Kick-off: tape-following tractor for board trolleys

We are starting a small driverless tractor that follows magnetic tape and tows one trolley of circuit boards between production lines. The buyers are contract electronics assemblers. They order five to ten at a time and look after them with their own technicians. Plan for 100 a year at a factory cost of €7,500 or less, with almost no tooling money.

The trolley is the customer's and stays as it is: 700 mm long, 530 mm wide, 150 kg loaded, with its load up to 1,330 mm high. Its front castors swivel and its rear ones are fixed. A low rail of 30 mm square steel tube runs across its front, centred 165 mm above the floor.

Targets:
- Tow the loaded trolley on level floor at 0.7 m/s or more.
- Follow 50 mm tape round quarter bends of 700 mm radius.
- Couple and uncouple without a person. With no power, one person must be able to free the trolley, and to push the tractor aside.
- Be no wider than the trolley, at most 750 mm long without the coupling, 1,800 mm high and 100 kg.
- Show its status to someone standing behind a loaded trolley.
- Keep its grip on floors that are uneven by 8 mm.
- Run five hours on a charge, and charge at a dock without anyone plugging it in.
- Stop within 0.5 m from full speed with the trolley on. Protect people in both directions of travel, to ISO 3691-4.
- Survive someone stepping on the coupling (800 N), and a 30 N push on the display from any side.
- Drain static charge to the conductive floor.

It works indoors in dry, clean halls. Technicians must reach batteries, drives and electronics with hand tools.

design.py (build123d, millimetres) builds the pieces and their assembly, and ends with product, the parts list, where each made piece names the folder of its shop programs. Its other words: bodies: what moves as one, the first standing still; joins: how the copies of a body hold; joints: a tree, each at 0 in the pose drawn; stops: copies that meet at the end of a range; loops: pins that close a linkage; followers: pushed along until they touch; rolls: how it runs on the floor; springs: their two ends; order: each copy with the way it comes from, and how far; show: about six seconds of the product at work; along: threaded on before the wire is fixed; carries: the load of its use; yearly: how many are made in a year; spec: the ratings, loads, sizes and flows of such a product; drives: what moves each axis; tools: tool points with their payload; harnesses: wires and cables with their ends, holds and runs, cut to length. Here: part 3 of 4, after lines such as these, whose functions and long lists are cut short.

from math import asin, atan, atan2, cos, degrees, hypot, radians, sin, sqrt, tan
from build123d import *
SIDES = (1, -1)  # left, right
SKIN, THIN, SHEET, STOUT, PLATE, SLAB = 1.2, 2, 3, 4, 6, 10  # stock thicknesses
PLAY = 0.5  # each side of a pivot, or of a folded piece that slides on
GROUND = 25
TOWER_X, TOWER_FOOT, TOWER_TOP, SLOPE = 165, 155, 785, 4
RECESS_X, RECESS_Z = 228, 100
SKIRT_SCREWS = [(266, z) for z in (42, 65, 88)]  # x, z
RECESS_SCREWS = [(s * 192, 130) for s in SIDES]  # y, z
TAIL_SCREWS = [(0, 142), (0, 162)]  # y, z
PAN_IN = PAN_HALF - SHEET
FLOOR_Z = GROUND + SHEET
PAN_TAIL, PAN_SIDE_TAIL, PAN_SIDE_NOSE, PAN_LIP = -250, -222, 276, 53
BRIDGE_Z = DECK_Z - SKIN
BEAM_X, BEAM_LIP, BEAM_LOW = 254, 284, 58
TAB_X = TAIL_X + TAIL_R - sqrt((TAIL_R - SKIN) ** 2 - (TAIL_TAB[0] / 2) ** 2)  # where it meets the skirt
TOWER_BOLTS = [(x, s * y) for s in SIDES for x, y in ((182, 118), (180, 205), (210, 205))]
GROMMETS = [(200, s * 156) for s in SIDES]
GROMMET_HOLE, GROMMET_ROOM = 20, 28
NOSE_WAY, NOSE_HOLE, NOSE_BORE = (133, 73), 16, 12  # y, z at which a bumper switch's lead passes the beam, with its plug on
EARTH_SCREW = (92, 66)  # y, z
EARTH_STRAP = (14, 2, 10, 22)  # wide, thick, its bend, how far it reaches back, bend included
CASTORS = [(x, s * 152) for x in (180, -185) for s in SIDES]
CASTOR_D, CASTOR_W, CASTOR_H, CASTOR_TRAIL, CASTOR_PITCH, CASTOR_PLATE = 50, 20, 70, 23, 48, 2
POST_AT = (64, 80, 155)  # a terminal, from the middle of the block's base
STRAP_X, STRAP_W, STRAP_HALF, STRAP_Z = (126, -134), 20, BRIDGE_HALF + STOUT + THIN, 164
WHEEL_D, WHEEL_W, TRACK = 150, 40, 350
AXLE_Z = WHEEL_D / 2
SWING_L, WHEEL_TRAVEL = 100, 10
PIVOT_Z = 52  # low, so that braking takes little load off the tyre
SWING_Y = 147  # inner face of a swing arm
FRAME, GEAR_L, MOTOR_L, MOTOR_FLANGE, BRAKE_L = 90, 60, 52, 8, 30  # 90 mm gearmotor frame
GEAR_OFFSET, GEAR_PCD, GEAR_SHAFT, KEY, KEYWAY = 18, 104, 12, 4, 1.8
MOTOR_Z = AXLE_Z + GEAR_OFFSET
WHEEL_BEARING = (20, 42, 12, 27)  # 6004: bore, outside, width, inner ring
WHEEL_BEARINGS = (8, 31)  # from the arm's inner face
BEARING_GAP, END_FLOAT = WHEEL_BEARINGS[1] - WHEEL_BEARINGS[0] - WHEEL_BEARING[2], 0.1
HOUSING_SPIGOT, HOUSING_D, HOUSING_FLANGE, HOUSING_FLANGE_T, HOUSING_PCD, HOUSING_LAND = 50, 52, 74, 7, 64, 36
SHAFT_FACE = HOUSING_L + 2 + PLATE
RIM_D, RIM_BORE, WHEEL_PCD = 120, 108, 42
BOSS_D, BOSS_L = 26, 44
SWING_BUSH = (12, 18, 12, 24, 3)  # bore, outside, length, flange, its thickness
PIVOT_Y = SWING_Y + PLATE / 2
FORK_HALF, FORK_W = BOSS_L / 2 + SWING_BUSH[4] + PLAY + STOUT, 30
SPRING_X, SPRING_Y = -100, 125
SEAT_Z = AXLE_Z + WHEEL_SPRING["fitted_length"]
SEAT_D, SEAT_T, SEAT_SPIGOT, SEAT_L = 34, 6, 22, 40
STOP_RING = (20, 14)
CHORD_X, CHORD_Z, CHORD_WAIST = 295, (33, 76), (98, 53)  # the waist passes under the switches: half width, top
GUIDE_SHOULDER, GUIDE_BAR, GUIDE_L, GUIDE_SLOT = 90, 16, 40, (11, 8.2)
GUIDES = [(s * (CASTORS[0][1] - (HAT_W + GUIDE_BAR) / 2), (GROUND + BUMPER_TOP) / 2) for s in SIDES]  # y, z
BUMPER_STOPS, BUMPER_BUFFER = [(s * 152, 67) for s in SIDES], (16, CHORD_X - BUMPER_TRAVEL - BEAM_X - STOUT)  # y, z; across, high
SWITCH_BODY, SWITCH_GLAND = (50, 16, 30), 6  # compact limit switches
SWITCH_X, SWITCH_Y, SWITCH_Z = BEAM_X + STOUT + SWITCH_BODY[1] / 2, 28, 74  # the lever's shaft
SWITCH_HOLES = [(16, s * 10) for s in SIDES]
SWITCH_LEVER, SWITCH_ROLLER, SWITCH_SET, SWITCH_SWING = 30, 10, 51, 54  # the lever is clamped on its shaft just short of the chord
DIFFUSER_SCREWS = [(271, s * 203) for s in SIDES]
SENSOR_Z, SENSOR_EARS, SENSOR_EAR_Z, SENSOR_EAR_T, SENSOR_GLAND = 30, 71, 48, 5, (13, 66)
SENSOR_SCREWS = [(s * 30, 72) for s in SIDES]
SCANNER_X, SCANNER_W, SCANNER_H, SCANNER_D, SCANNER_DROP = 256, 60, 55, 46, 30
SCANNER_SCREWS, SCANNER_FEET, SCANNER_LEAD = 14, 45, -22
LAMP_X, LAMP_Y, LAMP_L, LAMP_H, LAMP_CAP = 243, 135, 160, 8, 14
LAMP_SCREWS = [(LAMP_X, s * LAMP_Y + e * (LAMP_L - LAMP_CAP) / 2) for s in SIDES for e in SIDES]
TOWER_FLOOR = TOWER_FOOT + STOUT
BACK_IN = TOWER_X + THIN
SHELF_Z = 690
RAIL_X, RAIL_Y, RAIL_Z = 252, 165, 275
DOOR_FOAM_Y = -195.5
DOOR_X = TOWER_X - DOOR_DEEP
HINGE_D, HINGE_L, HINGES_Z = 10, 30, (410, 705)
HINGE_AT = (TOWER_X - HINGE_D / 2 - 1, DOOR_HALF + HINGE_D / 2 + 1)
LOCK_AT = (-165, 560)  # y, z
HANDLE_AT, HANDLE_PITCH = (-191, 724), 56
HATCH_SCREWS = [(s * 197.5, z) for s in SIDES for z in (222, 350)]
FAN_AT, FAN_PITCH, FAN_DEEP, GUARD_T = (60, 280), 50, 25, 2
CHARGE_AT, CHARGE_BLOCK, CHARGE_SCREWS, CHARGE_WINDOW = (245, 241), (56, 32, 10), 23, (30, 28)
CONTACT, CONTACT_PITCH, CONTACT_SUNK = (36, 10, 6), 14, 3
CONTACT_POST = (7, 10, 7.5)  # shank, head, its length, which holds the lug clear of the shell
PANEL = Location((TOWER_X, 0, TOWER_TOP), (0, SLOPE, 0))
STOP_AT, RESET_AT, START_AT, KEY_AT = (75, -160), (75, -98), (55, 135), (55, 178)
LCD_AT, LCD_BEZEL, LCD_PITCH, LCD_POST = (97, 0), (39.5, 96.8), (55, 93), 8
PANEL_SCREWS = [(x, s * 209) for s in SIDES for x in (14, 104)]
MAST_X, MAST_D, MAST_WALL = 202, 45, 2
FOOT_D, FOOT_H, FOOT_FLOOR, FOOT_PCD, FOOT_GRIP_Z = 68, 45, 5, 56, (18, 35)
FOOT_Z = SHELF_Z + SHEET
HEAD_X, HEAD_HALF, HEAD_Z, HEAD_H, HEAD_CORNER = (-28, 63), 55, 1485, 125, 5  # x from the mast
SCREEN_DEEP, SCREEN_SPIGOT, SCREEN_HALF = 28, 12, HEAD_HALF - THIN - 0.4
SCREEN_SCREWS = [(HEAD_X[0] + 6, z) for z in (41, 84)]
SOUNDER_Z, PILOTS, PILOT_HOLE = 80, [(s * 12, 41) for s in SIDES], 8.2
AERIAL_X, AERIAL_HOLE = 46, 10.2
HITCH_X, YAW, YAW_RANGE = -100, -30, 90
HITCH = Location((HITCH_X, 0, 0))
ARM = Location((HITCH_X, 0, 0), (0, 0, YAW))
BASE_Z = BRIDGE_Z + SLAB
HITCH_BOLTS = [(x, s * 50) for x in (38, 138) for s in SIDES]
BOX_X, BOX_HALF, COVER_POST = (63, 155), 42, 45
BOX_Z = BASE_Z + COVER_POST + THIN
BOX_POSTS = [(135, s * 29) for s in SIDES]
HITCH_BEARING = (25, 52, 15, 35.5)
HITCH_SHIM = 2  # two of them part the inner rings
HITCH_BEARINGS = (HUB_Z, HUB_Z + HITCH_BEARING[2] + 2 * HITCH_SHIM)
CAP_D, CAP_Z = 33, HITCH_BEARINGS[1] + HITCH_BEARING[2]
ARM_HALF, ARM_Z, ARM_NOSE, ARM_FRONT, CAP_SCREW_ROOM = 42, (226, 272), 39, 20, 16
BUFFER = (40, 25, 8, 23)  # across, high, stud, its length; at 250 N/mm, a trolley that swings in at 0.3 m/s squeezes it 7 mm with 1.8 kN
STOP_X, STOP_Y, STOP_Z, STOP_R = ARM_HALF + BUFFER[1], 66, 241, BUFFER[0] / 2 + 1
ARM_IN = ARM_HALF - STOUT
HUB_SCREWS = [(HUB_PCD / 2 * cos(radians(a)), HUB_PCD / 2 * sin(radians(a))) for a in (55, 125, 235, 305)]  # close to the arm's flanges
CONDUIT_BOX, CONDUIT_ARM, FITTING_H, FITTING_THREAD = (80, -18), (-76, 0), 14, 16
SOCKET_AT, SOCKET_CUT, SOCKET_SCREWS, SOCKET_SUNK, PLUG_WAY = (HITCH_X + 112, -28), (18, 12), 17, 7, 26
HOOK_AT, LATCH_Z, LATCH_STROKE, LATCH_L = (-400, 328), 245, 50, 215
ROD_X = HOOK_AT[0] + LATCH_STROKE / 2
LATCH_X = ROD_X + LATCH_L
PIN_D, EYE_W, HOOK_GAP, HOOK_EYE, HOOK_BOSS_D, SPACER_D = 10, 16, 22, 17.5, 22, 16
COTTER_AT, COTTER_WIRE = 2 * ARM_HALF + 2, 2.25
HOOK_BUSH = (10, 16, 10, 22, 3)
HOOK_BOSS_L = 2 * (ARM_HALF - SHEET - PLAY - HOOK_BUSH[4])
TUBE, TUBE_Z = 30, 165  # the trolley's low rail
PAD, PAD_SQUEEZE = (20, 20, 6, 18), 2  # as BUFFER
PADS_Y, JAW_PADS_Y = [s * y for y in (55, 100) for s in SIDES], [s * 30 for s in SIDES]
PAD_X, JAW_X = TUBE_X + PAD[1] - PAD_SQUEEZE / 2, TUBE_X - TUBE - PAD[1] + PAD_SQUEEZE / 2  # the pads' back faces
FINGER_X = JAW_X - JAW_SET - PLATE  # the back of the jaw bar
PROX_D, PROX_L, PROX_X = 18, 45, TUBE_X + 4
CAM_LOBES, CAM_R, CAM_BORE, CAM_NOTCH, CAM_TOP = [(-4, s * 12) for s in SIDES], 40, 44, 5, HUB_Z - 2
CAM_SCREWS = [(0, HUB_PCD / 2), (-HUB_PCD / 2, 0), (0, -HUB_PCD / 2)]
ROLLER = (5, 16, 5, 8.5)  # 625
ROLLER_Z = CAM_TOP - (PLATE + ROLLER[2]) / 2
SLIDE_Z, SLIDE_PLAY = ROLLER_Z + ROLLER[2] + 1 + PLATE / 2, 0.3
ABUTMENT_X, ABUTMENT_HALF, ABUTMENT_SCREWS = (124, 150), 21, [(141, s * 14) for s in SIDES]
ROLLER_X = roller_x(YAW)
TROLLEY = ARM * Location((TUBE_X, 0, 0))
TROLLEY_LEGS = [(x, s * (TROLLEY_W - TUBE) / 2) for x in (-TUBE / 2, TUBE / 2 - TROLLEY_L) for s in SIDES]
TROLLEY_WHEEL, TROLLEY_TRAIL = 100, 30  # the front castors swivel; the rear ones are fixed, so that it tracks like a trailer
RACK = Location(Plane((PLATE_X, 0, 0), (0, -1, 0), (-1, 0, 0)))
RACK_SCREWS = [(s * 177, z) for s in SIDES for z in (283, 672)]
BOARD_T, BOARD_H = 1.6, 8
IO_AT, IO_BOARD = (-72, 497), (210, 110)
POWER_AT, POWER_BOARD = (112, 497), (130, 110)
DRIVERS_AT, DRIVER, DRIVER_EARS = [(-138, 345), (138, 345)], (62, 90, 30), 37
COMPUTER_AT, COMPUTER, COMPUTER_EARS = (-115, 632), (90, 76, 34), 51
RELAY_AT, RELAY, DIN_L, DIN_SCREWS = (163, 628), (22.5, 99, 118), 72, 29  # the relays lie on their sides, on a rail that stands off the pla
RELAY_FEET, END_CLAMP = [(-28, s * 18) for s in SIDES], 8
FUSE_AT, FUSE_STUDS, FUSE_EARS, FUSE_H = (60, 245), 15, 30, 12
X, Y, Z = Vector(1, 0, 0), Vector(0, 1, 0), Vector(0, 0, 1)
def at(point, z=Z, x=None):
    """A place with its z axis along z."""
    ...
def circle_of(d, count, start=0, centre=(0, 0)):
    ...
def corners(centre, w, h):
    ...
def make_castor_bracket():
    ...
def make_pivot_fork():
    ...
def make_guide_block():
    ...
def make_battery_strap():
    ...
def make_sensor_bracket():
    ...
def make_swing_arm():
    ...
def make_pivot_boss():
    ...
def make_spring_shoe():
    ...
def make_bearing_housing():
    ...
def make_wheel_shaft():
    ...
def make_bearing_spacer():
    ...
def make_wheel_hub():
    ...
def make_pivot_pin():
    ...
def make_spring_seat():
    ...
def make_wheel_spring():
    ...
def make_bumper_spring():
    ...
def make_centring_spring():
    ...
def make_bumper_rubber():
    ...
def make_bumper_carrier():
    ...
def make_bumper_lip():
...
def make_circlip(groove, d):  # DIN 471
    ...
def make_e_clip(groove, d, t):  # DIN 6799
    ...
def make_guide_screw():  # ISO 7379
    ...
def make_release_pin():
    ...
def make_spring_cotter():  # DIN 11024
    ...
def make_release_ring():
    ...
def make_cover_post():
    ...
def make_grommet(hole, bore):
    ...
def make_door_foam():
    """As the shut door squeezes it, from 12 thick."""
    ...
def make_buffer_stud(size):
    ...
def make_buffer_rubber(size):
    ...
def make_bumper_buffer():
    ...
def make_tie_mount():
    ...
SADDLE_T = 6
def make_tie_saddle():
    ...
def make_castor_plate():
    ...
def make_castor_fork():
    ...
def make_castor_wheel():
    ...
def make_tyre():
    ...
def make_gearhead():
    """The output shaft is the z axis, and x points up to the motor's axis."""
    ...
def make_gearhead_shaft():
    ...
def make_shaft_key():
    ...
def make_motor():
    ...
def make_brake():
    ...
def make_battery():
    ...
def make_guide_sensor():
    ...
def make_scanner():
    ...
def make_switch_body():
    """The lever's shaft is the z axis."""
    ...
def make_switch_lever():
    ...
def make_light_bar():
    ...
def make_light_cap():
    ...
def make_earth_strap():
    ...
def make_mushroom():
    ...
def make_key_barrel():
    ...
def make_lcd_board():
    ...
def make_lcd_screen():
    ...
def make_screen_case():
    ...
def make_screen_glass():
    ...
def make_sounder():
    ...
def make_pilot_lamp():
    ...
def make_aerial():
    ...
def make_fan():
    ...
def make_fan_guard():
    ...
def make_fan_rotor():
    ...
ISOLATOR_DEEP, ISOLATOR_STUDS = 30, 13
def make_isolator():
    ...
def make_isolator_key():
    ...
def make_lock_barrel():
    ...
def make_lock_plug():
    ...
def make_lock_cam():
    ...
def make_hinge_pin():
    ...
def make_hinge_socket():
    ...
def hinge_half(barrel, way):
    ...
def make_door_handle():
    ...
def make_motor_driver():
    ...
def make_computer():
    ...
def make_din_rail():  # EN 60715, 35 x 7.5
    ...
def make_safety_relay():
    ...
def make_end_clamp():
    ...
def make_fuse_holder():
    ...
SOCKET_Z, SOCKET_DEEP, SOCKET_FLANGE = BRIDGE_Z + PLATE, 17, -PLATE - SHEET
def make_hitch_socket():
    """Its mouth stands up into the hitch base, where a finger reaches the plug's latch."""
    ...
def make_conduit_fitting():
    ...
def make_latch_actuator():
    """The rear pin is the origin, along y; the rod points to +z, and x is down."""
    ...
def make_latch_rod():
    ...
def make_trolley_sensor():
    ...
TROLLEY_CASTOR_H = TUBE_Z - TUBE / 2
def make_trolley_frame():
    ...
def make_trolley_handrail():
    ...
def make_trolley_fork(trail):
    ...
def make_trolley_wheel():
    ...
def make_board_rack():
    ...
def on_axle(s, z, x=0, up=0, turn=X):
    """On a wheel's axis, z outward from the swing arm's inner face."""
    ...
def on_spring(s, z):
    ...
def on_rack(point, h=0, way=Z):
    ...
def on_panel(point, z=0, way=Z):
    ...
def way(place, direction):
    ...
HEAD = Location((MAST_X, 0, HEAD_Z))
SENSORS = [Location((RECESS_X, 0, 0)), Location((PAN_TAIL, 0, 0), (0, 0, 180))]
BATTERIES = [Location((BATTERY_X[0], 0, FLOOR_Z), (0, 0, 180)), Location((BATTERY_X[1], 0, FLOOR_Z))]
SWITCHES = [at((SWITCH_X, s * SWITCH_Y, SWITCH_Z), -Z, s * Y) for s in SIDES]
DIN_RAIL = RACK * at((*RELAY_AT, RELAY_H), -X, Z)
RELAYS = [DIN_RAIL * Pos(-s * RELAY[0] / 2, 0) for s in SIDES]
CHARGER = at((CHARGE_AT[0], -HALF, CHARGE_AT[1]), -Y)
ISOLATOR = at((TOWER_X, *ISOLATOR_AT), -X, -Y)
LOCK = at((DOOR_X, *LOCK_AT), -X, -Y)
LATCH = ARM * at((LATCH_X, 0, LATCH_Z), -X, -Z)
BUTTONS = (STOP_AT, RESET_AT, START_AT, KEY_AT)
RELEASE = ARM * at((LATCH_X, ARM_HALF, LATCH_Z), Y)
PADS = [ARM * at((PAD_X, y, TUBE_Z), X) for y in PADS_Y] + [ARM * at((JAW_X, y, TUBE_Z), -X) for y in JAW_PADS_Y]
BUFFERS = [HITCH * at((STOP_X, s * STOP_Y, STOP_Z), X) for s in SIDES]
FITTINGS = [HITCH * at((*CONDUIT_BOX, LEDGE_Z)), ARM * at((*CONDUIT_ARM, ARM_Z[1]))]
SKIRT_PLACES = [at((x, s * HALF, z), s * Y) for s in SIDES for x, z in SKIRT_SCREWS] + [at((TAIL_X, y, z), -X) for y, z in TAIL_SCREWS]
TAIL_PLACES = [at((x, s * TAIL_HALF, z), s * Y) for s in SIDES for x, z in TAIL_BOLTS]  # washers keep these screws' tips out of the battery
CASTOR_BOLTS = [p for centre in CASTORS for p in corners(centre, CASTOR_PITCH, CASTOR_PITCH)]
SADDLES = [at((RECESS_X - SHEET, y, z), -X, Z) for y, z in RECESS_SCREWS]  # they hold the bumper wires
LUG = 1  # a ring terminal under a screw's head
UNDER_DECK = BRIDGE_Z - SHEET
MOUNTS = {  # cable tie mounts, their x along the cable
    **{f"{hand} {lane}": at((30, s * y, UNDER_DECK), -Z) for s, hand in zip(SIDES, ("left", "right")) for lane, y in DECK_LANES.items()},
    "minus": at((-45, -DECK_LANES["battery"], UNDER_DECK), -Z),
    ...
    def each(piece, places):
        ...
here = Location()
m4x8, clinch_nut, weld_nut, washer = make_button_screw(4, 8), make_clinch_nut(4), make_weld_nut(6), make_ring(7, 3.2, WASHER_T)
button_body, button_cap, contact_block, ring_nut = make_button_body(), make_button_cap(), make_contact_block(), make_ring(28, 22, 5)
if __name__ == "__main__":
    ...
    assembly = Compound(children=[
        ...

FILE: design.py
        *each(make_ring(*M5_WASHER), TAIL_PLACES),  # Tail wall washer
        *each(make_button_screw(5, 8), [p * Pos(0, 0, M5_WASHER[2]) for p in TAIL_PLACES]),  # Tail wall screw
        *each(make_castor_bracket(), [Pos(x, y) for x, y in CASTORS]),  # Castor bracket
        *each(make_pivot_fork(), [Pos(SWING_L, s * PIVOT_Y, PIVOT_Z) for s in SIDES]),  # Pivot fork
        *each(make_guide_block(), [at((CHORD_X - GUIDE_SHOULDER, y, z), X) for y, z in GUIDES]),  # Guide block
        *each(make_weld_nut(8), [at((HITCH_X + x, y, UNDER_DECK), -Z) for x, y in HITCH_BOLTS]),  # Hitch nut
        *each(weld_nut, [Pos(x, y, CASTOR_H + STOUT) for x, y in CASTOR_BOLTS]),  # Castor nut
        *each(weld_nut, [at((x, y, TOWER_FOOT - SHEET), -Z) for x, y in TOWER_BOLTS]),  # Tower nut
        *each(make_clinch_nut(5), [at((x, s * PAN_IN, z), -s * Y) for s in SIDES for x, z in SKIRT_SCREWS] + [at((TAB_X + SHEET, y, z), X) for y, z in TAIL_SCREWS]),  # Skirt nut
        *each(make_castor_plate(), [Pos(x, y, CASTOR_H) for x, y in CASTORS]),  # Castor plate
        *each(make_castor_fork(), [Pos(x, y, CASTOR_H) for x, y in CASTORS]),  # Castor fork
        *each(make_castor_wheel(), [Pos(x, y, CASTOR_H) for x, y in CASTORS]),  # Castor wheel
        *each(make_button_screw(6, 12), [at((x, y, CASTOR_H - CASTOR_PLATE), -Z) for x, y in CASTOR_BOLTS]),  # Castor screw
        *each(make_swing_arm(), [Pos(0, s * PIVOT_Y, AXLE_Z) for s in SIDES]),  # Swing arm
        *each(make_pivot_boss(), [on_axle(s, PLATE / 2, SWING_L, PIVOT_Z - AXLE_Z) for s in SIDES]),  # Pivot boss
        *each(make_spring_shoe(), [at((SPRING_X, s * SPRING_Y, AXLE_Z), Z, s * X) for s in SIDES]),  # Spring shoe
        *each(make_bush(SWING_BUSH), [at((SWING_L, s * PIVOT_Y + e * BOSS_L / 2, PIVOT_Z), e * Y) for s in SIDES for e in SIDES]),  # Pivot bush
        *each(make_pivot_pin(), [at((SWING_L, s * (PIVOT_Y + FORK_HALF), PIVOT_Z), -s * Y) for s in SIDES]),  # Pivot pin
        *each(make_e_clip(9, 18.5, 1.1), [at((SWING_L, s * (PIVOT_Y - FORK_HALF - PLAY - 0.05), PIVOT_Z), -s * Y, -Z) for s in SIDES]),  # Pivot clip
        *each(make_bearing_housing(), [on_axle(s, 0) for s in SIDES]),  # Bearing housing
        *each(make_cap_screw(5, 12), [on_axle(s, PLATE + HOUSING_FLANGE_T, x, z) for s in SIDES for x, z in circle_of(HOUSING_PCD, 4)]),  # Housing screw
        *each(make_outer_ring(WHEEL_BEARING), [on_axle(s, z) for s in SIDES for z in WHEEL_BEARINGS]),  # Wheel bearing outer
        *each(make_inner_ring(WHEEL_BEARING), [on_axle(s, z) for s in SIDES for z in WHEEL_BEARINGS]),  # Wheel bearing inner
        *each(make_bearing_spacer(), [on_axle(s, WHEEL_BEARINGS[1] - BEARING_GAP / 2) for s in SIDES]),  # Bearing spacer
        *each(make_wheel_shaft(), [on_axle(s, 0, turn=Z) for s in SIDES]),  # Wheel shaft
        *each(make_circlip(19, 24), [on_axle(s, WHEEL_BEARINGS[0] - 1.25) for s in SIDES]),  # Shaft circlip
        *each(make_wheel_hub(), [on_axle(s, 0) for s in SIDES]),  # Wheel hub
        *each(make_tyre(), [on_axle(s, TRACK / 2 - SWING_Y) for s in SIDES]),  # Tyre
        *each(make_button_screw(6, 12), [on_axle(s, SHAFT_FACE + PLATE, x, z) for s in SIDES for x, z in circle_of(WHEEL_PCD, 4, 45)]),  # Wheel screw
        *each(make_gearhead(), [on_axle(s, 0, turn=Z) for s in SIDES]),  # Gearhead
        *each(make_gearhead_shaft(), [on_axle(s, 0, turn=Z) for s in SIDES]),  # Gearhead shaft
        *each(make_shaft_key(), [on_axle(s, 0, turn=Z) for s in SIDES]),  # Shaft key
        *each(make_motor(), [on_axle(s, -GEAR_L, 0, GEAR_OFFSET, -X) for s in SIDES]),  # Drive motor
        *each(make_brake(), [on_axle(s, -GEAR_L - MOTOR_L, 0, GEAR_OFFSET) for s in SIDES]),  # Motor brake
        *each(make_cap_screw(6, 75), [at((x, s * (SWING_Y - GEAR_L - MOTOR_FLANGE), z), -s * Y) for s in SIDES for x, z in circle_of(GEAR_PCD, 4, 45, (0, MOTOR_Z))]),  # Gearmotor screw
        *each(make_bolt(8, 150), [at((SPRING_X, s * SPRING_Y, GROUND), -Z) for s in SIDES]),  # Spring bolt
        *each(make_nut(8, 13, NUT_H), [on_spring(s, z) for z in (FLOOR_Z, SEAT_Z + SEAT_T, SEAT_Z + SEAT_T + NUT_H) for s in SIDES]),  # Spring nut
        *each(make_ring(STOP_RING[0], 7.5, STOP_RING[1]), [on_spring(s, z) for z in (FLOOR_Z + NUT_H, SEAT_Z - SEAT_L - STOP_RING[1]) for s in SIDES]),  # Stop ring
        *each(make_wheel_spring(), [on_spring(s, AXLE_Z) for s in SIDES]),  # Wheel spring
        *each(make_spring_seat(), [on_spring(s, SEAT_Z) for s in SIDES]),  # Spring seat
        *each(make_battery(), BATTERIES),  # Battery
        *each(make_battery_strap(), [Pos(x, 0) for x in STRAP_X]),  # Battery strap
        *each(make_button_screw(4, 6), [at((x, s * STRAP_HALF, STRAP_Z), s * Y) for s in SIDES for x in STRAP_X]),  # Strap screw
        *each(make_cap_screw(6, 10), [b * Pos(POST_AT[0], s * POST_AT[1], POST_AT[2] + LUG) for b in BATTERIES for s in SIDES] + [on_rack(p, FUSE_H + LUG) for p in pair(FUSE_AT, FUSE_STUDS)] + [ISOLATOR * at((s * ISOLATOR_STUDS, 0, -ISOLATOR_DEEP - LUG), -Z) for s in SIDES]),  # Terminal screw
        here * make_bumper_carrier(),  # Bumper carrier-1
        here * make_bumper_chord(),  # Bumper chord-1
        here * make_bumper_lip(),  # Bumper lip-1
        here * make_bumper_rubber(),  # Bumper rubber-1
        *each(weld_nut, [at((CHORD_X + SHEET, y, z), X) for y, z in GUIDES]),  # Bumper nut
        *each(make_guide_screw(), [at((CHORD_X, y, z), -X) for y, z in GUIDES]),  # Guide screw
        *each(make_bumper_buffer(), [at((BEAM_X + STOUT, y, z), X) for y, z in BUMPER_STOPS]),  # Bumper buffer
        *each(make_grommet(NOSE_HOLE, NOSE_BORE), [at((BEAM_X + STOUT, s * NOSE_WAY[0], NOSE_WAY[1]), X) for s in SIDES]),  # Nose grommet
        *each(make_bumper_spring(), [at((CHORD_X, y, z), -X) for y, z in GUIDES]),  # Bumper spring
        *each(make_switch_body(), SWITCHES),  # Bumper switch
        *each(make_switch_lever(), [place * Rot(0, 0, s * SWITCH_SET) for place, s in zip(SWITCHES, SIDES)]),  # Switch lever
        *each(make_cap_screw(4, 20), [at((SWITCH_X + SWITCH_BODY[1] / 2, s * (SWITCH_Y + a), SWITCH_Z + b), X) for s in SIDES for a, b in SWITCH_HOLES]),  # Switch screw
        here * make_light_diffuser(),  # Light diffuser-1
        *each(m4x8, [Pos(x, y, RECESS_Z) for x, y in DIFFUSER_SCREWS]),  # Diffuser screw
        *each(make_sensor_bracket(), SENSORS),  # Sensor bracket
        *each(make_guide_sensor(), [p * Pos(PLATE, 0) for p in SENSORS]),  # Guide sensor
        *each(make_button_screw(4, 10), [p * at((PLATE + SENSOR_EAR_T, s * SENSOR_EARS, SENSOR_EAR_Z), X) for p in SENSORS for s in SIDES]),  # Sensor screw
        *each(washer, [p * at((PLATE, y, z), X) for p in SENSORS for y, z in SENSOR_SCREWS]),  # Bracket washer
        *each(make_cap_screw(3, 10), [p * at((PLATE + WASHER_T, y, z), X) for p in SENSORS for y, z in SENSOR_SCREWS]),  # Bracket screw
        Pos(PAN_TAIL, EARTH_SCREW[0]) * make_earth_strap(),  # Antistatic strap-1
        at((PAN_TAIL - EARTH_STRAP[1], *EARTH_SCREW), -X) * washer,  # Antistatic washer-1
        at((PAN_TAIL - EARTH_STRAP[1] - WASHER_T, *EARTH_SCREW), -X) * make_button_screw(3, 6),  # Antistatic screw-1
        here * make_deck_skirt(),  # Deck skirt-1
        here * make_deck_top(),  # Deck top-1
        *each(make_button_screw(5, 8), SKIRT_PLACES),  # Skirt screw
        here * make_tower_shell(),  # Tower shell-1
        here * make_tower_back(),  # Tower back-1
        here * make_tower_floor(),  # Tower floor-1
        here * make_tower_shelf(),  # Tower shelf-1
        PANEL * make_tower_rim(),  # Tower rim-1
        *each(make_plate_rail(), [at((RAIL_X + SHEET / 2, 0, 0), Z, s * X) for s in SIDES]),  # Plate rail
        *each(clinch_nut, [at((BACK_IN, y, z), X) for y, z in HATCH_SCREWS]),  # Back nut
        *each(clinch_nut, [on_panel(p, -THIN - SHEET, -Z) for p in PANEL_SCREWS]),  # Rim nut
        *each(clinch_nut, [at((RAIL_X + SHEET, y, z), X) for y, z in RACK_SCREWS]),  # Rail nut
        *each(make_cap_screw(6, 12), [Pos(x, y, TOWER_FLOOR) for x, y in TOWER_BOLTS]),  # Tower screw
        *each(make_grommet(GROMMET_HOLE, 15), [Pos(x, y, TOWER_FLOOR) for x, y in GROMMETS]),  # Grommet
        Pos(SCANNER_X, 0, TOWER_FLOOR) * make_scanner(),  # Laser scanner-1

        Pos(SCANNER_X, 0, TOWER_FLOOR) * make_scanner_bracket(),  # Scanner bracket-1
        *each(make_cap_screw(3, 8), [Pos(SCANNER_X, s * SCANNER_SCREWS, TOWER_FLOOR + SCANNER_H + THIN) for s in SIDES]),  # Scanner screw
        *each(make_cap_screw(4, 6), [Pos(SCANNER_X, s * SCANNER_FEET, TOWER_FLOOR + THIN) for s in SIDES]),  # Scanner foot screw
        *each(make_light_bar(), [Pos(LAMP_X, s * LAMP_Y, TOWER_FOOT) for s in SIDES]),  # Light bar
        *each(make_light_cap(), [at((x, y, TOWER_FOOT), Z, e * X) for (x, y), e in zip(LAMP_SCREWS, 2 * SIDES)]),  # Light bar cap
        *each(make_cap_screw(3, 12), [at((x, y, TOWER_FOOT - LAMP_H), -Z) for x, y in LAMP_SCREWS]),  # Light bar screw
        CHARGER * make_charge_block(),  # Charge block-1
        *each(make_charge_contact(), [CHARGER * Pos(0, s * CONTACT_PITCH / 2, CHARGE_BLOCK[2] - CONTACT_SUNK) for s in SIDES]),  # Charge contact
        *each(make_contact_post(), [CHARGER * Pos(0, s * CONTACT_PITCH / 2) for s in SIDES]),  # Contact post
        *each(make_cap_screw(4, 20), [CHARGER * at((0, s * CONTACT_PITCH / 2, -CONTACT_POST[2] - LUG), -Z) for s in SIDES]),  # Contact screw
        *each(make_button_screw(4, 10), [CHARGER * at((s * CHARGE_SCREWS, 0, -SKIN), -Z) for s in SIDES]),  # Charge block screw
        RACK * make_electronics_plate(),  # Electronics plate-1
        *each(m4x8, [on_rack(p) for p in RACK_SCREWS]),  # Plate screw
        *each(make_ring(4.2, 3, BOARD_H + THIN), [on_rack(p, -THIN) for p in BOARD_POSTS]),  # Board standoff
        *each(clinch_nut, [on_rack(p, -THIN, -Z) for p in UNIT_SCREWS + RELAY_SCREWS]),  # Plate nut
        on_rack(IO_AT, BOARD_H) * make_io_board(),  # IO board-1
        on_rack(POWER_AT, BOARD_H) * make_power_board(),  # Power board-1
        *each(make_button_screw(3, 6), [on_rack(p, BOARD_H + BOARD_T) for p in BOARD_POSTS]),  # Board screw
        *each(make_motor_driver(), [on_rack(p) for p in DRIVERS_AT]),  # Motor driver
        on_rack(COMPUTER_AT) * make_computer(),  # Computer-1
        on_rack(FUSE_AT) * make_fuse_holder(),  # Main fuse-1
        on_rack(RELAY_AT) * make_relay_bracket(),  # Relay bracket-1
        *each(clinch_nut, [DIN_RAIL * at((s * DIN_SCREWS, 0, -THIN), -Z) for s in SIDES]),  # Relay bracket nut
        DIN_RAIL * make_din_rail(),  # Mounting rail-1
        *each(m4x8, [DIN_RAIL * Pos(s * DIN_SCREWS, 0, 1) for s in SIDES]),  # Mounting rail screw
        *each(make_safety_relay(), RELAYS),  # Safety relay
        *each(make_end_clamp(), [DIN_RAIL * Pos(-s * (RELAY[0] + END_CLAMP / 2), 0) for s in SIDES]),  # Rail end clamp
        *each(m4x8, [on_rack(p, SHEET) for p in UNIT_SCREWS] + [on_rack(p, THIN) for p in RELAY_SCREWS]),  # Unit screw
        here * make_lower_panel(),  # Lower panel-1
        *each(m4x8, [at((TOWER_X - THIN, y, z), -X) for y, z in HATCH_SCREWS]),  # Lower panel screw
        at((TOWER_X, *FAN_AT), X) * make_fan(),  # Fan-1
        at((TOWER_X, *FAN_AT), X) * make_fan_rotor(),  # Fan rotor-1
        at((TOWER_X + FAN_DEEP, *FAN_AT), X) * make_fan_guard(),  # Finger guard-1
        *each(make_button_screw(4, 35), [at((TOWER_X - THIN, y, z), -X) for y, z in corners(FAN_AT, FAN_PITCH, FAN_PITCH)]),  # Fan screw
        *each(make_nut(4, 7, 3.2), [at((TOWER_X + FAN_DEEP + GUARD_T, y, z), X) for y, z in corners(FAN_AT, FAN_PITCH, FAN_PITCH)]),  # Fan nut
        ISOLATOR * make_isolator(),  # Isolator-1
        ISOLATOR * make_isolator_key(),  # Isolator key-1
        ISOLATOR * Pos(0, 0, THIN) * ring_nut,  # Isolator nut-1
        here * make_service_door(),  # Service door-1
        *each(hinge_half(make_hinge_pin(), -1), [at((*HINGE_AT, z)) for z in HINGES_Z]),  # Hinge pin
        *each(hinge_half(make_hinge_socket(), 1), [at((*HINGE_AT, z), Z, -Y) for z in HINGES_Z]),  # Hinge socket
        at((DOOR_X + SKIN, DOOR_FOAM_Y, LOCK_AT[1]), X) * make_door_foam(),  # Door foam-1
        LOCK * make_lock_barrel(),  # Lock barrel-1
        LOCK * make_lock_plug(),  # Lock plug-1
        LOCK * make_lock_cam(),  # Lock cam-1
        LOCK * Pos(0, 0, -SKIN - 3) * make_nut(19, 22, 3),  # Lock nut-1
        at((DOOR_X, *HANDLE_AT), -X, Z) * make_door_handle(),  # Door handle-1
        *each(m4x8, [at((DOOR_X + SKIN, HANDLE_AT[0], HANDLE_AT[1] + s * HANDLE_PITCH / 2), X) for s in SIDES]),  # Handle screw
        PANEL * make_button_panel(),  # Button panel-1
        *each(m4x8, [on_panel(p) for p in PANEL_SCREWS]),  # Panel screw
        on_panel(STOP_AT) * button_body,  # Stop button body-1
        on_panel(STOP_AT) * make_mushroom(),  # Stop button head-1
        on_panel(STOP_AT) * contact_block,  # Stop contacts-1
        *each(button_body, [on_panel(RESET_AT), on_panel(START_AT)]),  # Push button body
        *each(button_cap, [on_panel(RESET_AT), on_panel(START_AT)]),  # Push button cap
        *each(contact_block, [on_panel(RESET_AT), on_panel(START_AT)]),  # Push button contacts
        on_panel(KEY_AT) * button_body,  # Key switch body-1
        on_panel(KEY_AT) * make_key_barrel(),  # Key switch barrel-1
        on_panel(KEY_AT) * contact_block,  # Key switch contacts-1
        *each(ring_nut, [on_panel(p, -THIN, -Z) for p in BUTTONS] + [HEAD * at((HEAD_X[1] - THIN, 0, SOUNDER_Z), -X)]),  # Ring nut
        on_panel(LCD_AT, -LCD_POST) * make_lcd_board(),  # Display board-1
        on_panel(LCD_AT, -LCD_POST) * make_lcd_screen(),  # Display screen-1
        *each(make_ring(4.2, 2.5, LCD_POST), [on_panel(p, 0, -Z) for p in corners(LCD_AT, *LCD_PITCH)]),  # Display standoff
        *each(make_cap_screw(2.5, 6), [on_panel(p, -LCD_POST - BOARD_T, -Z) for p in corners(LCD_AT, *LCD_PITCH)]),  # Display screw
        Pos(MAST_X, 0, FOOT_Z) * make_mast_foot(),  # Mast foot-1
        *each(make_cap_screw(5, 12), [at((x, y, SHELF_Z), -Z) for x, y in circle_of(FOOT_PCD, 4, 45, (MAST_X, 0))]),  # Mast foot screw
        *each(make_set_screw(6, 10), [at((MAST_X - MAST_D / 2 - 10, 0, FOOT_Z + z), -X) for z in FOOT_GRIP_Z]),  # Mast set screw
        Pos(MAST_X, 0, FOOT_Z + FOOT_FLOOR) * make_mast(),  # Mast-1
        Pos(MAST_X, 0, TOWER_TOP - (MAST_X - TOWER_X) * tan(radians(SLOPE))) * make_mast_collar(),  # Mast collar-1
        HEAD * make_head_floor(),  # Head floor-1
        HEAD * make_head_shell(),  # Head shell-1
        HEAD * make_head_top(),  # Head top-1
        HEAD * make_screen_case(),  # Touch screen-1
        HEAD * make_screen_glass(),  # Touch screen glass-1
        *each(m4x8, [HEAD * at((x, s * HEAD_HALF, z), s * Y) for s in SIDES for x, z in SCREEN_SCREWS]),  # Screen screw
        HEAD * at((HEAD_X[1], 0, SOUNDER_Z), X) * make_sounder(),  # Sounder-1
        *each(make_pilot_lamp(), [HEAD * at((HEAD_X[1], y, z), X) for y, z in PILOTS]),  # Pilot lamp
        *each(make_nut(8, 11, 4), [HEAD * at((HEAD_X[1] - THIN, y, z), -X) for y, z in PILOTS]),  # Pilot lamp nut
        HEAD * at((AERIAL_X, 0, 0), -Z) * make_aerial(),  # Aerial-1
        HEAD * Pos(AERIAL_X, 0, STOUT) * make_nut(10, 13, 3),  # Aerial nut-1
        HITCH * make_hitch_base(),  # Hitch base-1
        HITCH * make_hitch_post(),  # Hitch post-1
        HITCH * make_guide_plate(),  # Guide plate-1
        *each(make_stop_plate(), [HITCH * at((STOP_X + SLAB / 2, s * STOP_Y, STOP_Z), Z, s * X) for s in SIDES]),  # Stop plate
        HITCH * make_conduit_ledge(),  # Conduit ledge-1
        *each(make_buffer_rubber(BUFFER), BUFFERS),  # Yaw buffer
        *each(make_buffer_stud(BUFFER), BUFFERS),  # Yaw buffer stud
        *each(make_button_screw(8, 25), [HITCH * Pos(x, y, BASE_Z) for x, y in HITCH_BOLTS]),  # Hitch screw
        Pos(*SOCKET_AT, SOCKET_Z) * make_hitch_socket(),  # Hitch socket-1
        *each(make_sunk_screw(3, 10), [Pos(x, y, BRIDGE_Z - 0.14) for x, y in pair(SOCKET_AT, SOCKET_SCREWS)]),  # Socket screw
        *each(make_cover_post(), [HITCH * Pos(x, y, BASE_Z) for x, y in BOX_POSTS]),  # Cover post
        HITCH * make_hitch_cover(),  # Hitch cover-1
        *each(make_button_screw(5, 8), [HITCH * Pos(x, y, BOX_Z) for x, y in BOX_POSTS]),  # Cover screw
        *each(make_inner_ring(HITCH_BEARING), [HITCH * Pos(0, 0, z) for z in HITCH_BEARINGS]),  # Hitch bearing inner
        *each(make_outer_ring(HITCH_BEARING), [ARM * Pos(0, 0, z) for z in HITCH_BEARINGS]),  # Hitch bearing outer
        *each(make_ring(35, HITCH_BEARING[0] + 0.1, HITCH_SHIM), [HITCH * Pos(0, 0, HITCH_BEARINGS[1] - k * HITCH_SHIM) for k in (2, 1)]),  # Hitch shim
        HITCH * Pos(0, 0, CAP_Z) * make_post_cap(),  # Post cap-1
        HITCH * Pos(0, 0, CAP_Z + PLATE) * make_button_screw(8, 20),  # Post screw-1
        ARM * make_hitch_hub(),  # Hitch hub-1
        ARM * Pos(0, 0, CAM_TOP) * make_centring_cam(),  # Centring cam-1
        *each(make_button_screw(5, 16), [ARM * at((x, y, CAM_TOP - PLATE), -Z) for x, y in CAM_SCREWS]),  # Cam screw
        HITCH * Pos(ROLLER_X, 0, SLIDE_Z) * make_centring_slide(),  # Centring slide-1
        HITCH * Pos(ROLLER_X, 0, ROLLER_Z + ROLLER[2]) * make_ring(*M5_WASHER),  # Roller washer-1
        HITCH * Pos(ROLLER_X, 0, ROLLER_Z) * make_inner_ring(ROLLER),  # Roller inner-1
        HITCH * Pos(ROLLER_X, 0, ROLLER_Z) * make_outer_ring(ROLLER),  # Roller outer-1
        HITCH * at((ROLLER_X, 0, ROLLER_Z), -Z) * make_button_screw(5, 12),  # Roller screw-1
        HITCH * make_spring_abutment(),  # Spring abutment-1
        *each(make_button_screw(5, 8), [HITCH * Pos(x, y, BASE_Z + SHEET) for x, y in ABUTMENT_SCREWS]),  # Abutment screw
        HITCH * at((ABUTMENT_X[0], 0, SLIDE_Z), -X) * make_centring_spring(),  # Centring spring-1
        ARM * make_tow_arm(),  # Tow arm-1
        *each(make_button_screw(5, 14), [ARM * Pos(x, y, ARM_Z[1]) for x, y in HUB_SCREWS]),  # Hub screw
        *each(make_hook_cheek(), [ARM * Pos(0, s * (ARM_HALF - SHEET / 2)) for s in SIDES]),  # Hook cheek
        ARM * make_hook_hood(),  # Hook hood-1
        ARM * make_pad_bar(),  # Pad bar-1
        *each(make_buffer_rubber(PAD), PADS),  # Jaw pad
        *each(make_buffer_stud(PAD), PADS),  # Jaw pad stud
        *each(make_nut(PAD[2], 10, 5.2), [ARM * at((FINGER_X, y, TUBE_Z), -X, Z) for y in JAW_PADS_Y]),  # Jaw pad nut
        ARM * at((FINGER_X, 0, TUBE_Z), X) * make_jaw_bar(),  # Jaw bar-1
        *each(make_hook_plate(), [ARM * Pos(0, s * (HOOK_GAP + PLATE) / 2) for s in SIDES]),  # Hook plate
        ARM * at((HOOK_AT[0], 0, HOOK_AT[1]), Y) * make_hook_boss(),  # Hook boss-1
        *each(make_bush(HOOK_BUSH), [ARM * at((HOOK_AT[0], s * HOOK_BOSS_L / 2, HOOK_AT[1]), s * Y) for s in SIDES]),  # Hook bush
        ARM * at((HOOK_AT[0], -ARM_HALF, HOOK_AT[1]), Y) * make_arm_pin(),  # Arm pin-1
        RELEASE * make_release_pin(),  # Release pin-1
        RELEASE * make_release_ring(),  # Release ring-1
        RELEASE * Pos(0, 0, -COTTER_AT) * make_spring_cotter(),  # Release cotter-1
        ARM * at((ROD_X, -HOOK_GAP / 2 - PLATE, LATCH_Z), Y) * make_rod_pin(),  # Rod pin-1
        *each(make_e_clip(8, 16, 1), [ARM * at((x, y + PLAY + 0.05, z), Y, Z) for (x, z), y in ((HOOK_AT, ARM_HALF), ((ROD_X, LATCH_Z), HOOK_GAP / 2 + PLATE))]),  # Pin clip
        *each(make_latch_spacer(), [ARM * at((LATCH_X, s * (ARM_IN - SPACER_L / 2), LATCH_Z), Y) for s in SIDES]),  # Latch spacer
        LATCH * make_latch_actuator(),  # Latch actuator-1
        LATCH * make_latch_rod(),  # Latch rod-1
        ARM * at((PROX_X, 0, TUBE_Z), -X) * make_trolley_sensor(),  # Trolley sensor-1
        ARM * at((PAD_X + PLATE, 0, TUBE_Z), X) * make_nut(PROX_D, 24, 4),  # Trolley sensor nut-1
        *each(make_conduit_fitting(), FITTINGS),  # Conduit fitting
        *each(make_nut(FITTING_THREAD, 20, 4), [p * at((0, 0, -t), -Z) for p, t in zip(FITTINGS, (SHEET, STOUT))]),  # Fitting nut
        *each(make_tie_mount(), MOUNTS.values()),  # Tie mount
        *each(make_tie_saddle(), SADDLES),  # Tie saddle
        *each(make_button_screw(5, 8), [at((RECESS_X, y, z), X) for y, z in RECESS_SCREWS]),  # Recess screw
        TROLLEY * make_trolley_frame(),  # Trolley frame-1
        TROLLEY * make_trolley_handrail(),  # Trolley handrail-1
        *each(make_trolley_fork(TROLLEY_TRAIL), [TROLLEY * Pos(x, y, TROLLEY_CASTOR_H) for x, y in TROLLEY_LEGS[:2]]),  # Trolley fork
        *each(make_trolley_fork(0), [TROLLEY * Pos(x, y, TROLLEY_CASTOR_H) for x, y in TROLLEY_LEGS[2:]]),  # Trolley fixed fork
        *each(make_trolley_wheel(), [TROLLEY * Pos(x - TROLLEY_TRAIL * (k < 2), y, TROLLEY_CASTOR_H) for k, (x, y) in enumerate(TROLLEY_LEGS)]),  # Trolley wheel
        TROLLEY * make_board_rack(),  # Trolley rack-1
    ])


# ---------------------------------------------------------------- product

WHITE, ZINC, BARE = "#eceef3 paint", "zinc steel", "aluminium"
S235, S355, DC01, C45, SHEET_AL, BAR_AL, POM = "mild steel S235", "structural steel S355", "steel DC01", "steel C45", "aluminium 5052-H32", "aluminium 6061-T6", "acetal (POM)"
MADE = {
    (S235, WHITE): ["Chassis pan", "Bridge wall", "Bridge web", "Front girder", "Rear girder", "Nose beam", "Tail wall", "Castor bracket", "Pivot fork", "Guide block",
                    "Tower shelf", "Tower rim", "Plate rail", "Conduit ledge", "Hook cheek", "Hook hood", "Pad bar", "Latch spacer"],
    (S235, ZINC): ["Swing arm", "Pivot boss", "Spring shoe", "Battery strap", "Hook plate", "Hook boss", "Jaw bar", "Spring abutment"],
    (S235, "black paint"): ["Bumper carrier", "Bumper chord", "Bumper lip"],
    (S355, ZINC): ["Centring cam", "Post cap"],
    (S355, WHITE): ["Hitch bridge", "Bulkhead", "Tower floor", "Hitch base", "Hitch post", "Guide plate", "Stop plate", "Tow arm"],
    (DC01, WHITE): ["Deck skirt", "Deck top", "Tower shell", "Tower back", "Service door", "Lower panel", "Hitch cover"],
    (C45, "blackened steel"): ["Wheel shaft"],
    (C45, ZINC): ["Pivot pin", "Arm pin", "Rod pin"],
    (SHEET_AL, BARE): ["Sensor bracket", "Scanner bracket", "Electronics plate", "Relay bracket"],
    (SHEET_AL, WHITE): ["Button panel", "Head floor", "Head shell", "Head top"],
    (BAR_AL, BARE): ["Bearing housing", "Wheel hub", "Hitch hub", "Mast foot", "Spring seat", "Bearing spacer"],
    ("aluminium 6063-T6", WHITE): ["Mast"],
    ("PA12", "#eceef3 plastic"): ["Mast collar"],
    (POM, "black plastic"): ["Charge block"],
    ("brass C260", "brass"): ["Charge contact", "Centring slide"],
    ("brass C360", "brass"): ["Contact post"],
    ("spring steel", "blackened steel"): ["Wheel spring", "Bumper spring", "Centring spring"],
    ("foam", "black rubber"): ["Bumper rubber"],  # skinned EPDM sponge
    ("acrylic", "#e3b8ff plastic"): ["Light diffuser"],
    ("FR4", "green"): ["IO board", "Power board"],
}
COARSE = {3: 0.5, 4: 0.7, 5: 0.8, 6: 1, 8: 1.25}


def thread(male, d, start, end, pitch=None):
    start, end = ([0, 0, p] if isinstance(p, (int, float)) else list(p) for p in (start, end))
    return {"male": male, "d": d, "pitch": pitch or COARSE[d], "from": start, "to": end}


def tapped(d, centres, z0, z1):
    return [thread(False, d, (x, y, z0), (x, y, z1)) for x, y in centres]


def unit(name, material, finish, grams, *threads, **more):
    return {"bought": name, "material": material, "finish": finish, "grams": grams, **({"threads": list(threads)} if threads else {}), **more}


GEARMOTOR = "brushless geared motor 24 V 100 W 3000 rpm, 90 mm frame, 30:1, with spring brake and Hall encoder"
CASTOR = "swivel castor, top plate 60 x 60, 50 x 20 polyurethane, 50 kg"
LIMIT_SWITCH = "compact safety limit switch, roller lever 30 mm, 2 NC positive opening, trips at 8 of 65 degrees, 24 V 1 A"
RING_PIN = "clevis pin 10 x 90 with pull ring, stainless"
LIGHT_BAR = "violet LED bar 24 V 2 W, 160 long"
STOP_BUTTON = "emergency stop button 22 mm, 40 mm mushroom, 2 NC, short body"
PUSH_BUTTON = "push button 22 mm, momentary, 1 NO, short body"
KEY_SWITCH = "key switch 22 mm, three positions (push, off, run), 2 NO, short body"
DISPLAY = "character LCD 20 x 4 with I2C backpack, 5 V 0.3 W"
TOUCH_SCREEN = "touch screen terminal 4.3 inch, RS-485, 24 V 3 W"
FAN = "axial fan 60 x 60 x 25, 24 V 2 W"
BATTERY_SWITCH = "battery isolator switch 48 V 100 A"
HINGE = "weld-on lift-off hinge 10 x 60"
CAM_LOCK = "cam lock 19 x 16, cranked cam 35"
ACTUATOR = "inline electric linear actuator 24 V 20 W, 500 N, 15 mm/s, stroke 50, self-locking to 1500 N, with end switches and a signal contact at each end"
ANGULAR_BEARING = "sealed angular contact ball bearing 7205 B-2RS, 25 x 52 x 15"
LARGE_FOOT, SMALL_FOOT = "rubber foot with stud 40 x 25, M8 x 23, 72 kg", "rubber foot with stud 20 x 20, M6 x 18, 16 kg"
CART = "PCB trolley 700 x 530 with board rack"
BRONZE = "sintered bronze SINT-A50, oil-soaked"
BOUGHT = {
    "Hitch nut": unit("square weld nut DIN 928 M8", S235, WHITE, 7.4, thread(False, 8, 0, WELD_NUT[8][1])),
    **{name: unit("square weld nut DIN 928 M6", S235, finish, 2.8, thread(False, 6, 0, WELD_NUT[6][1])) for name, finish in (("Castor nut", WHITE), ("Tower nut", WHITE), ("Bumper nut", "black paint"))},
    "Castor plate": unit(CASTOR, "zinc steel", ZINC, 86),
    "Castor fork": unit(CASTOR, "zinc steel", ZINC, 93),
    "Castor wheel": unit(CASTOR, "polyurethane", "dark grey plastic", 36),
    "Pivot bush": unit("flanged sintered bush 12 x 18 x 12, flange 24 x 3", BRONZE, "bronze", 15),
    "Hook bush": unit("flanged sintered bush 10 x 16 x 10, flange 22 x 3", BRONZE, "bronze", 12),
    "Shaft circlip": unit("shaft circlip DIN 471 20 x 1.2, groove 19 x 1.3", "spring steel", "blackened steel", 1.3, flexible=True),
    "Hitch bearing inner": unit(ANGULAR_BEARING, "bearing steel", "steel", 50),
    "Hitch bearing outer": unit(ANGULAR_BEARING, "bearing steel", "steel", 80),
    "Hitch shim": unit("support washer DIN 988 S 25 x 35 x 2", "spring steel", "blackened steel", 7.4),
    "Tyre": unit("cast polyurethane tyre 150 x 40, bore 120, for bonding", "polyurethane", "#b5452a plastic", 330),
    "Gearhead": unit(GEARMOTOR, "aluminium and steel", BARE, 1150),
    "Gearhead shaft": unit(GEARMOTOR, "steel", "steel", 220),
    "Drive motor": unit(GEARMOTOR, "aluminium and steel", "black paint", 1200),
    "Motor brake": unit(GEARMOTOR, "steel", ZINC, 450),
    "Shaft key": unit("round-ended key 4 x 4 x 20", C45, "steel", 2.4),
    "Stop ring": unit("rubber buffer ring 20 x 7.5 x 14", "rubber", "black rubber", 4),
    "Battery": unit("sealed lead battery AGM 12 V 40 Ah, 197 x 165 x 170, with folding handles", "ABS and lead", "dark grey plastic", 12800, *tapped(6, [(POST_AT[0], s * POST_AT[1]) for s in SIDES], POST_AT[2], POST_AT[2] - 12)),
    "Guide screw": unit("shoulder screw 8 x 90, M6, ISO 7379, 12.9", "alloy steel 12.9", "blackened steel", 43, thread(True, 6, -2.6, -11)),
    "Bumper buffer": unit("self-adhesive rubber buffer 16 x 12", "rubber", "black rubber", 2.4),
    "Bumper switch": unit(LIMIT_SWITCH, "zinc die-cast", "black paint", 85),
    "Switch lever": unit(LIMIT_SWITCH, "stainless steel 304", "stainless steel", 15),
    "Guide sensor": unit("magnetic tape guide sensor 165 mm, RS-485, 24 V 1 W", "aluminium", "black paint", 200),
    "Antistatic strap": unit("conductive rubber antistatic strap 14 x 2", "rubber", "black rubber", 3),
    "Grommet": unit("rubber grommet for a 20 mm hole, 20 x 15, 4 mm panel", "rubber", "black rubber", 2.2, flexible=True),
    "Nose grommet": unit("rubber grommet for a 16 mm hole, 16 x 12, 4 mm panel", "rubber", "black rubber", 1.4, flexible=True),
    "Door foam": unit("self-adhesive EPDM foam strip 9 x 12, 100 long", "EPDM foam", "black rubber", 1.5),
    "Laser scanner": unit("safety laser scanner 270 degrees, 4 m, two OSSD outputs, field sets chosen by two complementary input pairs, 24 V 4 W", "pc and aluminium", "black plastic", 250, *tapped(3, [(0, s * SCANNER_SCREWS) for s in SIDES], SCANNER_H, SCANNER_H - 7.5)),
    "Light bar": unit(LIGHT_BAR, "aluminium and pc", "#c070ff plastic", 22),
    "Light bar cap": unit(LIGHT_BAR, "pc", "black plastic", 2),
    "Motor driver": unit("brushless motor driver 24 V 15 A, RS-485, with logic supply, enable input and two speed-limit inputs", "aluminium", "#27456e paint", 220),
    "Computer": unit("embedded box computer with Wi-Fi, 12 V 8 W", "aluminium", "black paint", 300),
    "Main fuse": unit("mini-ANL fuse holder with fuse 20 A 32 V", "pa66", "black plastic", 35, *tapped(6, pair((0, 0), FUSE_STUDS), FUSE_H, 1)),
    "Mounting rail": unit("top-hat rail EN 60715 35 x 7.5, 72 long", "zinc steel", ZINC, 25),
    "Safety relay": unit("two-channel safety relay 24 V 2 W, three safety contacts of 6 A, for contacts or OSSD, manual or automatic start", "pa66", "yellow plastic", 190),
    "Rail end clamp": unit("screw end clamp for 35 mm top-hat rail, 8 wide", "pa66", "grey plastic", 11),
    "Fan": unit(FAN, "pbt", "black plastic", 38),
    "Fan rotor": unit(FAN, "pbt", "dark grey plastic", 26),
    "Finger guard": unit("finger guard 60 x 60", "abs", "black plastic", 4.5),
    "Isolator": unit(BATTERY_SWITCH, "pa66", "black plastic", 110, thread(True, 22, 1, 12, 1.5), *tapped(6, pair((0, 0), ISOLATOR_STUDS), -ISOLATOR_DEEP, 12 - ISOLATOR_DEEP)),
    "Isolator key": unit(BATTERY_SWITCH, "pa66", "red plastic", 8),
    "Isolator nut": unit("ring nut M22 x 1.5", "pa66", "black plastic", 3, thread(False, 22, 0, 5, 1.5)),
    "Ring nut": unit("ring nut M22 x 1.5", "pa66", "grey plastic", 3, thread(False, 22, 0, 5, 1.5)),
    "Hinge pin": unit(HINGE, S235, WHITE, 21),
    "Hinge socket": unit(HINGE, S235, WHITE, 15),
    "Lock barrel": unit(CAM_LOCK, "zinc die-cast", "chrome", 18, thread(True, 19, 0, -16, 1)),
    "Lock plug": unit(CAM_LOCK, "zinc die-cast", "chrome", 14),
    "Lock cam": unit(CAM_LOCK, "zinc steel", ZINC, 10),
    "Lock nut": unit("thin nut M19 x 1", "zinc steel", ZINC, 3, thread(False, 19, 0, 3, 1)),
    "Door handle": unit("bridge handle 70 long, M4 inserts", "pa6", "black plastic", 22, *tapped(4, pair((0, 0), HANDLE_PITCH / 2), 0, 9)),
    "Stop button body": unit(STOP_BUTTON, "pa66", "grey plastic", 12, thread(True, 22, -1, -12, 1.5)),
    "Stop button head": unit(STOP_BUTTON, "pa66", "#c0281e plastic", 12),
    "Stop contacts": unit(STOP_BUTTON, "pa66", "grey plastic", 24),
    "Push button body": unit(PUSH_BUTTON, "pa66", "black plastic", 12, thread(True, 22, -1, -12, 1.5)),
    "Push button cap": unit(PUSH_BUTTON, "pc", "dark grey plastic", 2.5),
    "Push button contacts": unit(PUSH_BUTTON, "pa66", "grey plastic", 19),
    "Key switch body": unit(KEY_SWITCH, "pa66", "black plastic", 12, thread(True, 22, -1, -12, 1.5)),
    "Key switch barrel": unit(KEY_SWITCH, "zinc alloy", "black paint", 3.5),
    "Key switch contacts": unit(KEY_SWITCH, "pa66", "grey plastic", 19),
    "Display board": unit(DISPLAY, "glass-filled epoxy board", "green", 24),
    "Display screen": unit(DISPLAY, "glass", "#6f93bd plastic", 48),
    "Touch screen": unit(TOUCH_SCREEN, "abs", "grey plastic", 240, *[thread(False, 4, (x, s * SCREEN_HALF, z), (x, s * (HEAD_HALF - 10), z)) for s in SIDES for x, z in SCREEN_SCREWS]),
    "Touch screen glass": unit(TOUCH_SCREEN, "glass", "#1b2a44 plastic", 35),
    "Sounder": unit("panel sounder 38 mm, 24 V 0.5 W", "abs", "black plastic", 25, thread(True, 22, -1, -16, 1.5)),
    "Pilot lamp": unit("LED pilot lamp 8 mm, 24 V 0.4 W", "pc", "#6b2a3a plastic", 3, thread(True, 8, -1, -12, 1)),
    "Pilot lamp nut": unit("panel nut M8 x 1, 11 across flats", "brass", "nickel", 1.7, thread(False, 8, 0, 4, 1)),
    "Aerial": unit("stub Wi-Fi aerial, through-hole, with lead", "abs", "black plastic", 20, thread(True, 10, -1, -12, 1)),
    "Aerial nut": unit("panel nut M10 x 1, 13 across flats", "brass", "nickel", 2, thread(False, 10, 0, 3, 1)),
    "Yaw buffer": unit(LARGE_FOOT, "rubber", "light grey rubber", 30),
    "Yaw buffer stud": unit(LARGE_FOOT, "zinc steel", ZINC, 25, thread(True, BUFFER[2], 0, BUFFER[3])),
    "Jaw pad": unit(SMALL_FOOT, "rubber", "light grey rubber", 5.9),
    "Jaw pad stud": unit(SMALL_FOOT, "zinc steel", ZINC, 6.4, thread(True, PAD[2], 0, PAD[3])),
    "Hitch socket": unit("panel socket Micro-Fit 2x4 with flange", "pa66", "black plastic", 8, *tapped(3, pair((0, 0), SOCKET_SCREWS), SOCKET_FLANGE, SOCKET_FLANGE - 7)),
    "Cover post": unit("male-female hexagon standoff M5 x 45, steel", "zinc steel", ZINC, 18, thread(True, 5, 0, -5.5), thread(False, 5, COVER_POST, COVER_POST - 9)),
    "Release pin": unit(RING_PIN, "stainless steel 304", "stainless steel", 61),
    "Release ring": unit(RING_PIN, "stainless steel 304", "stainless steel", 1.8),
    "Release cotter": unit("spring cotter clip DIN 11024 2.5", "spring steel", ZINC, 2.8, flexible=True),
    "Latch actuator": unit(ACTUATOR, "aluminium and steel", BARE, 480),
    "Latch rod": unit(ACTUATOR, "stainless steel", "chrome", 140),
    "Trolley sensor": unit("inductive proximity sensor M18, flush mounting, 8 mm range, 24 V 0.3 W", "brass", "nickel", 50, thread(True, PROX_D, -0.5, 6 - PROX_L, 1)),
    "Trolley sensor nut": unit("panel nut M18 x 1, 24 across flats", "brass", "nickel", 8, thread(False, PROX_D, 0, 4, 1)),
    "Conduit fitting": unit("conduit fitting M16 x 1.5", "pa66", "light grey plastic", 7, thread(True, 16, 0, -8, 1.5)),
    "Fitting nut": unit("lock nut M16 x 1.5", "pa66", "light grey plastic", 1.5, thread(False, 16, 0, 4, 1.5)),
    "Tie mount": unit("self-adhesive cable tie mount 16 x 16", "pa66", "white plastic", 0.6),
    "Tie saddle": unit("cable tie saddle with M5 insert", "pa66", "white plastic", 1.5, thread(False, 5, 0, SADDLE_T)),
    "Trolley frame": unit(CART, "steel", "light grey paint", 11000, prop=True),
    "Trolley handrail": unit(CART, "stainless steel", "stainless steel", 1800, prop=True),
    "Trolley fork": unit(CART, "zinc steel", ZINC, 250, prop=True),
    "Trolley fixed fork": unit(CART, "zinc steel", ZINC, 200, prop=True),
    "Trolley wheel": unit(CART, "polyurethane", "dark grey plastic", 200, prop=True),
    "Trolley rack": unit(CART, "stainless steel", "stainless steel", 12000, prop=True),
}
STANDARD = {
    "ISO7380 M3x6": ["Board screw", "Antistatic screw"], "ISO7380 M4x6": ["Strap screw"], "ISO7380 M4x35": ["Fan screw"], "ISO7089 M3": ["Bracket washer", "Antistatic washer"],
    "ISO7380 M4x8": ["Diffuser screw", "Plate screw", "Unit screw", "Lower panel screw", "Handle screw", "Panel screw", "Screen screw", "Mounting rail screw"],
    "ISO7380 M4x10": ["Charge block screw", "Sensor screw"], "ISO7380 M5x8": ["Skirt screw", "Cover screw", "Abutment screw", "Tail wall screw", "Recess screw"], "ISO7380 M5x12": ["Roller screw"], "ISO7380 M5x14": ["Hub screw"], "ISO7380 M5x16": ["Cam screw"],
    "ISO7380 M6x12": ["Castor screw", "Wheel screw"], "ISO7380 M8x20": ["Post screw"], "ISO7380 M8x25": ["Hitch screw"], "ISO7089 M5": ["Roller washer", "Tail wall washer"],
    "ISO4762 M2.5x6": ["Display screw"], "ISO4762 M3x8": ["Scanner screw"], "ISO4762 M3x10": ["Bracket screw"], "ISO4762 M3x12": ["Light bar screw"],
    "ISO4762 M4x6": ["Scanner foot screw"], "ISO4762 M4x20": ["Contact screw", "Switch screw"], "ISO4762 M5x12": ["Housing screw", "Mast foot screw"],
    "ISO4762 M6x10": ["Terminal screw"], "ISO4762 M6x12": ["Tower screw"], "ISO4762 M6x75": ["Gearmotor screw"], "ISO10642 M3x10": ["Socket screw"], "ISO4026 M6x10": ["Mast set screw"],
    "ISO4017 M8x150": ["Spring bolt"], "ISO4032 M8": ["Spring nut"], "ISO4032 M6": ["Jaw pad nut"], "ISO4032 M4": ["Fan nut"], "DIN6799 9": ["Pivot clip"], "DIN6799 8": ["Pin clip"],
    "CLINCH M4": ["Plate nut", "Back nut", "Rim nut", "Rail nut", "Relay bracket nut"], "CLINCH M5": ["Skirt nut"], "STANDOFF M3x10": ["Board standoff"], "STANDOFF M2.5x8": ["Display standoff"],
    "BEARING 6004": ["Wheel bearing inner", "Wheel bearing outer"], "BEARING 625": ["Roller inner", "Roller outer"],
}


def some(name, last, first=1):
    return [f"{name}-{k}" for k in range(first, last + 1)]


def share(name, count, n):
    """The n-th lot of that many copies."""
    return some(name, n * count, (n - 1) * count + 1)


def nth(n, *names):
    return [f"{name}-{n}" for name in names]


def put(copies, side=None, travel=30):
    return {"put": [copies] if isinstance(copies, str) else copies, **({} if side is None else {"from": list(side), "travel": travel})}


def mounts(*words):
    return [copy for name, copy in TIE_MOUNTS.items() if name.startswith(words)]


def steer(copies, *moves):
    return {**put(copies), "path": [list(move) for move in moves]}


def group(name, *steps):
    return {"group": name, "steps": list(steps)}


def hinge(name, on, moves, point, axis, span=None, **more):
    return {"name": name, "type": "hinge", "on": on, "moves": moves, "at": list(point), "axis": list(axis), **({"range": list(span)} if span else {}), **more}


HANDS = ((1, 1, "left"), (2, -1, "right"))
SWING = round(degrees(asin(WHEEL_TRAVEL / SWING_L)), 1)
DRAWBAR = 200  # N, the wheels' rated pull: it starts a 150 kg trolley
LATCH_RANGE = [0, LATCH_STROKE]  # it stops on its end switches, and locks itself with the pads squeezed
AHEAD, ASIDE, UP = Vector(way(ARM, X)), Vector(way(ARM, Y)), Vector(way(PANEL, Z))
ARM_PADS, HOOK_PADS = ([nth(n, "Jaw pad", "Jaw pad stud") for n in lot] for lot in ((1, 2, 3, 4), (5, 6)))
TROLLEY_COPIES = [*nth(1, "Trolley frame", "Trolley handrail", "Trolley rack"), *some("Trolley fork", 2), *some("Trolley fixed fork", 2), *some("Trolley wheel", 4)]
TIE_MOUNTS = {name: f"Tie mount-{n}" for n, name in enumerate(MOUNTS, 1)}

MOUNTED_ON = dict(tail="Tail wall-1", bulkhead="Bulkhead-1", floor="Tower floor-1", charge="Tower shell-1", hatch="Lower panel-1", shelf="Tower shelf-1", head="Head shell-1", arm="Tow arm-1")

bodies = {
    "chassis": ["Chassis pan-1"],
    "bumper": [*nth(1, "Bumper carrier", "Bumper chord", "Bumper lip", "Bumper rubber"), *some("Bumper nut", 2), *some("Guide screw", 2)],
    "door": [*nth(1, "Service door", "Lock barrel", "Lock nut", "Door handle", "Door foam"), *some("Hinge socket", 2), *some("Handle screw", 2)],
    "lock": ["Lock plug-1", "Lock cam-1"],
    "centring slide": nth(1, "Centring slide", "Roller washer", "Roller inner", "Roller screw"),
    "centring roller": ["Roller outer-1"],
    "tow arm": [*nth(1, "Tow arm", "Hitch hub", "Centring cam", "Hook hood", "Pad bar", "Trolley sensor", "Trolley sensor nut", "Arm pin", "Pin clip", "Release pin", "Release ring", "Release cotter"),
                *nth(2, "Conduit fitting", "Fitting nut"), *some("Hub screw", 4), *some("Cam screw", 3), *sum(ARM_PADS, []),
                *[c for name in ("Hook cheek", "Hitch bearing outer", "Latch spacer") for c in some(name, 2)], *[c for name, c in TIE_MOUNTS.items() if name.startswith("arm")], *TROLLEY_COPIES],
    "hook": [*nth(1, "Hook boss", "Jaw bar", "Rod pin"), *sum(HOOK_PADS, []), *some("Jaw pad nut", 2), "Pin clip-2", *some("Hook plate", 2), *some("Hook bush", 2)],
    "actuator": ["Latch actuator-1"],
    "rod": ["Latch rod-1"],
}
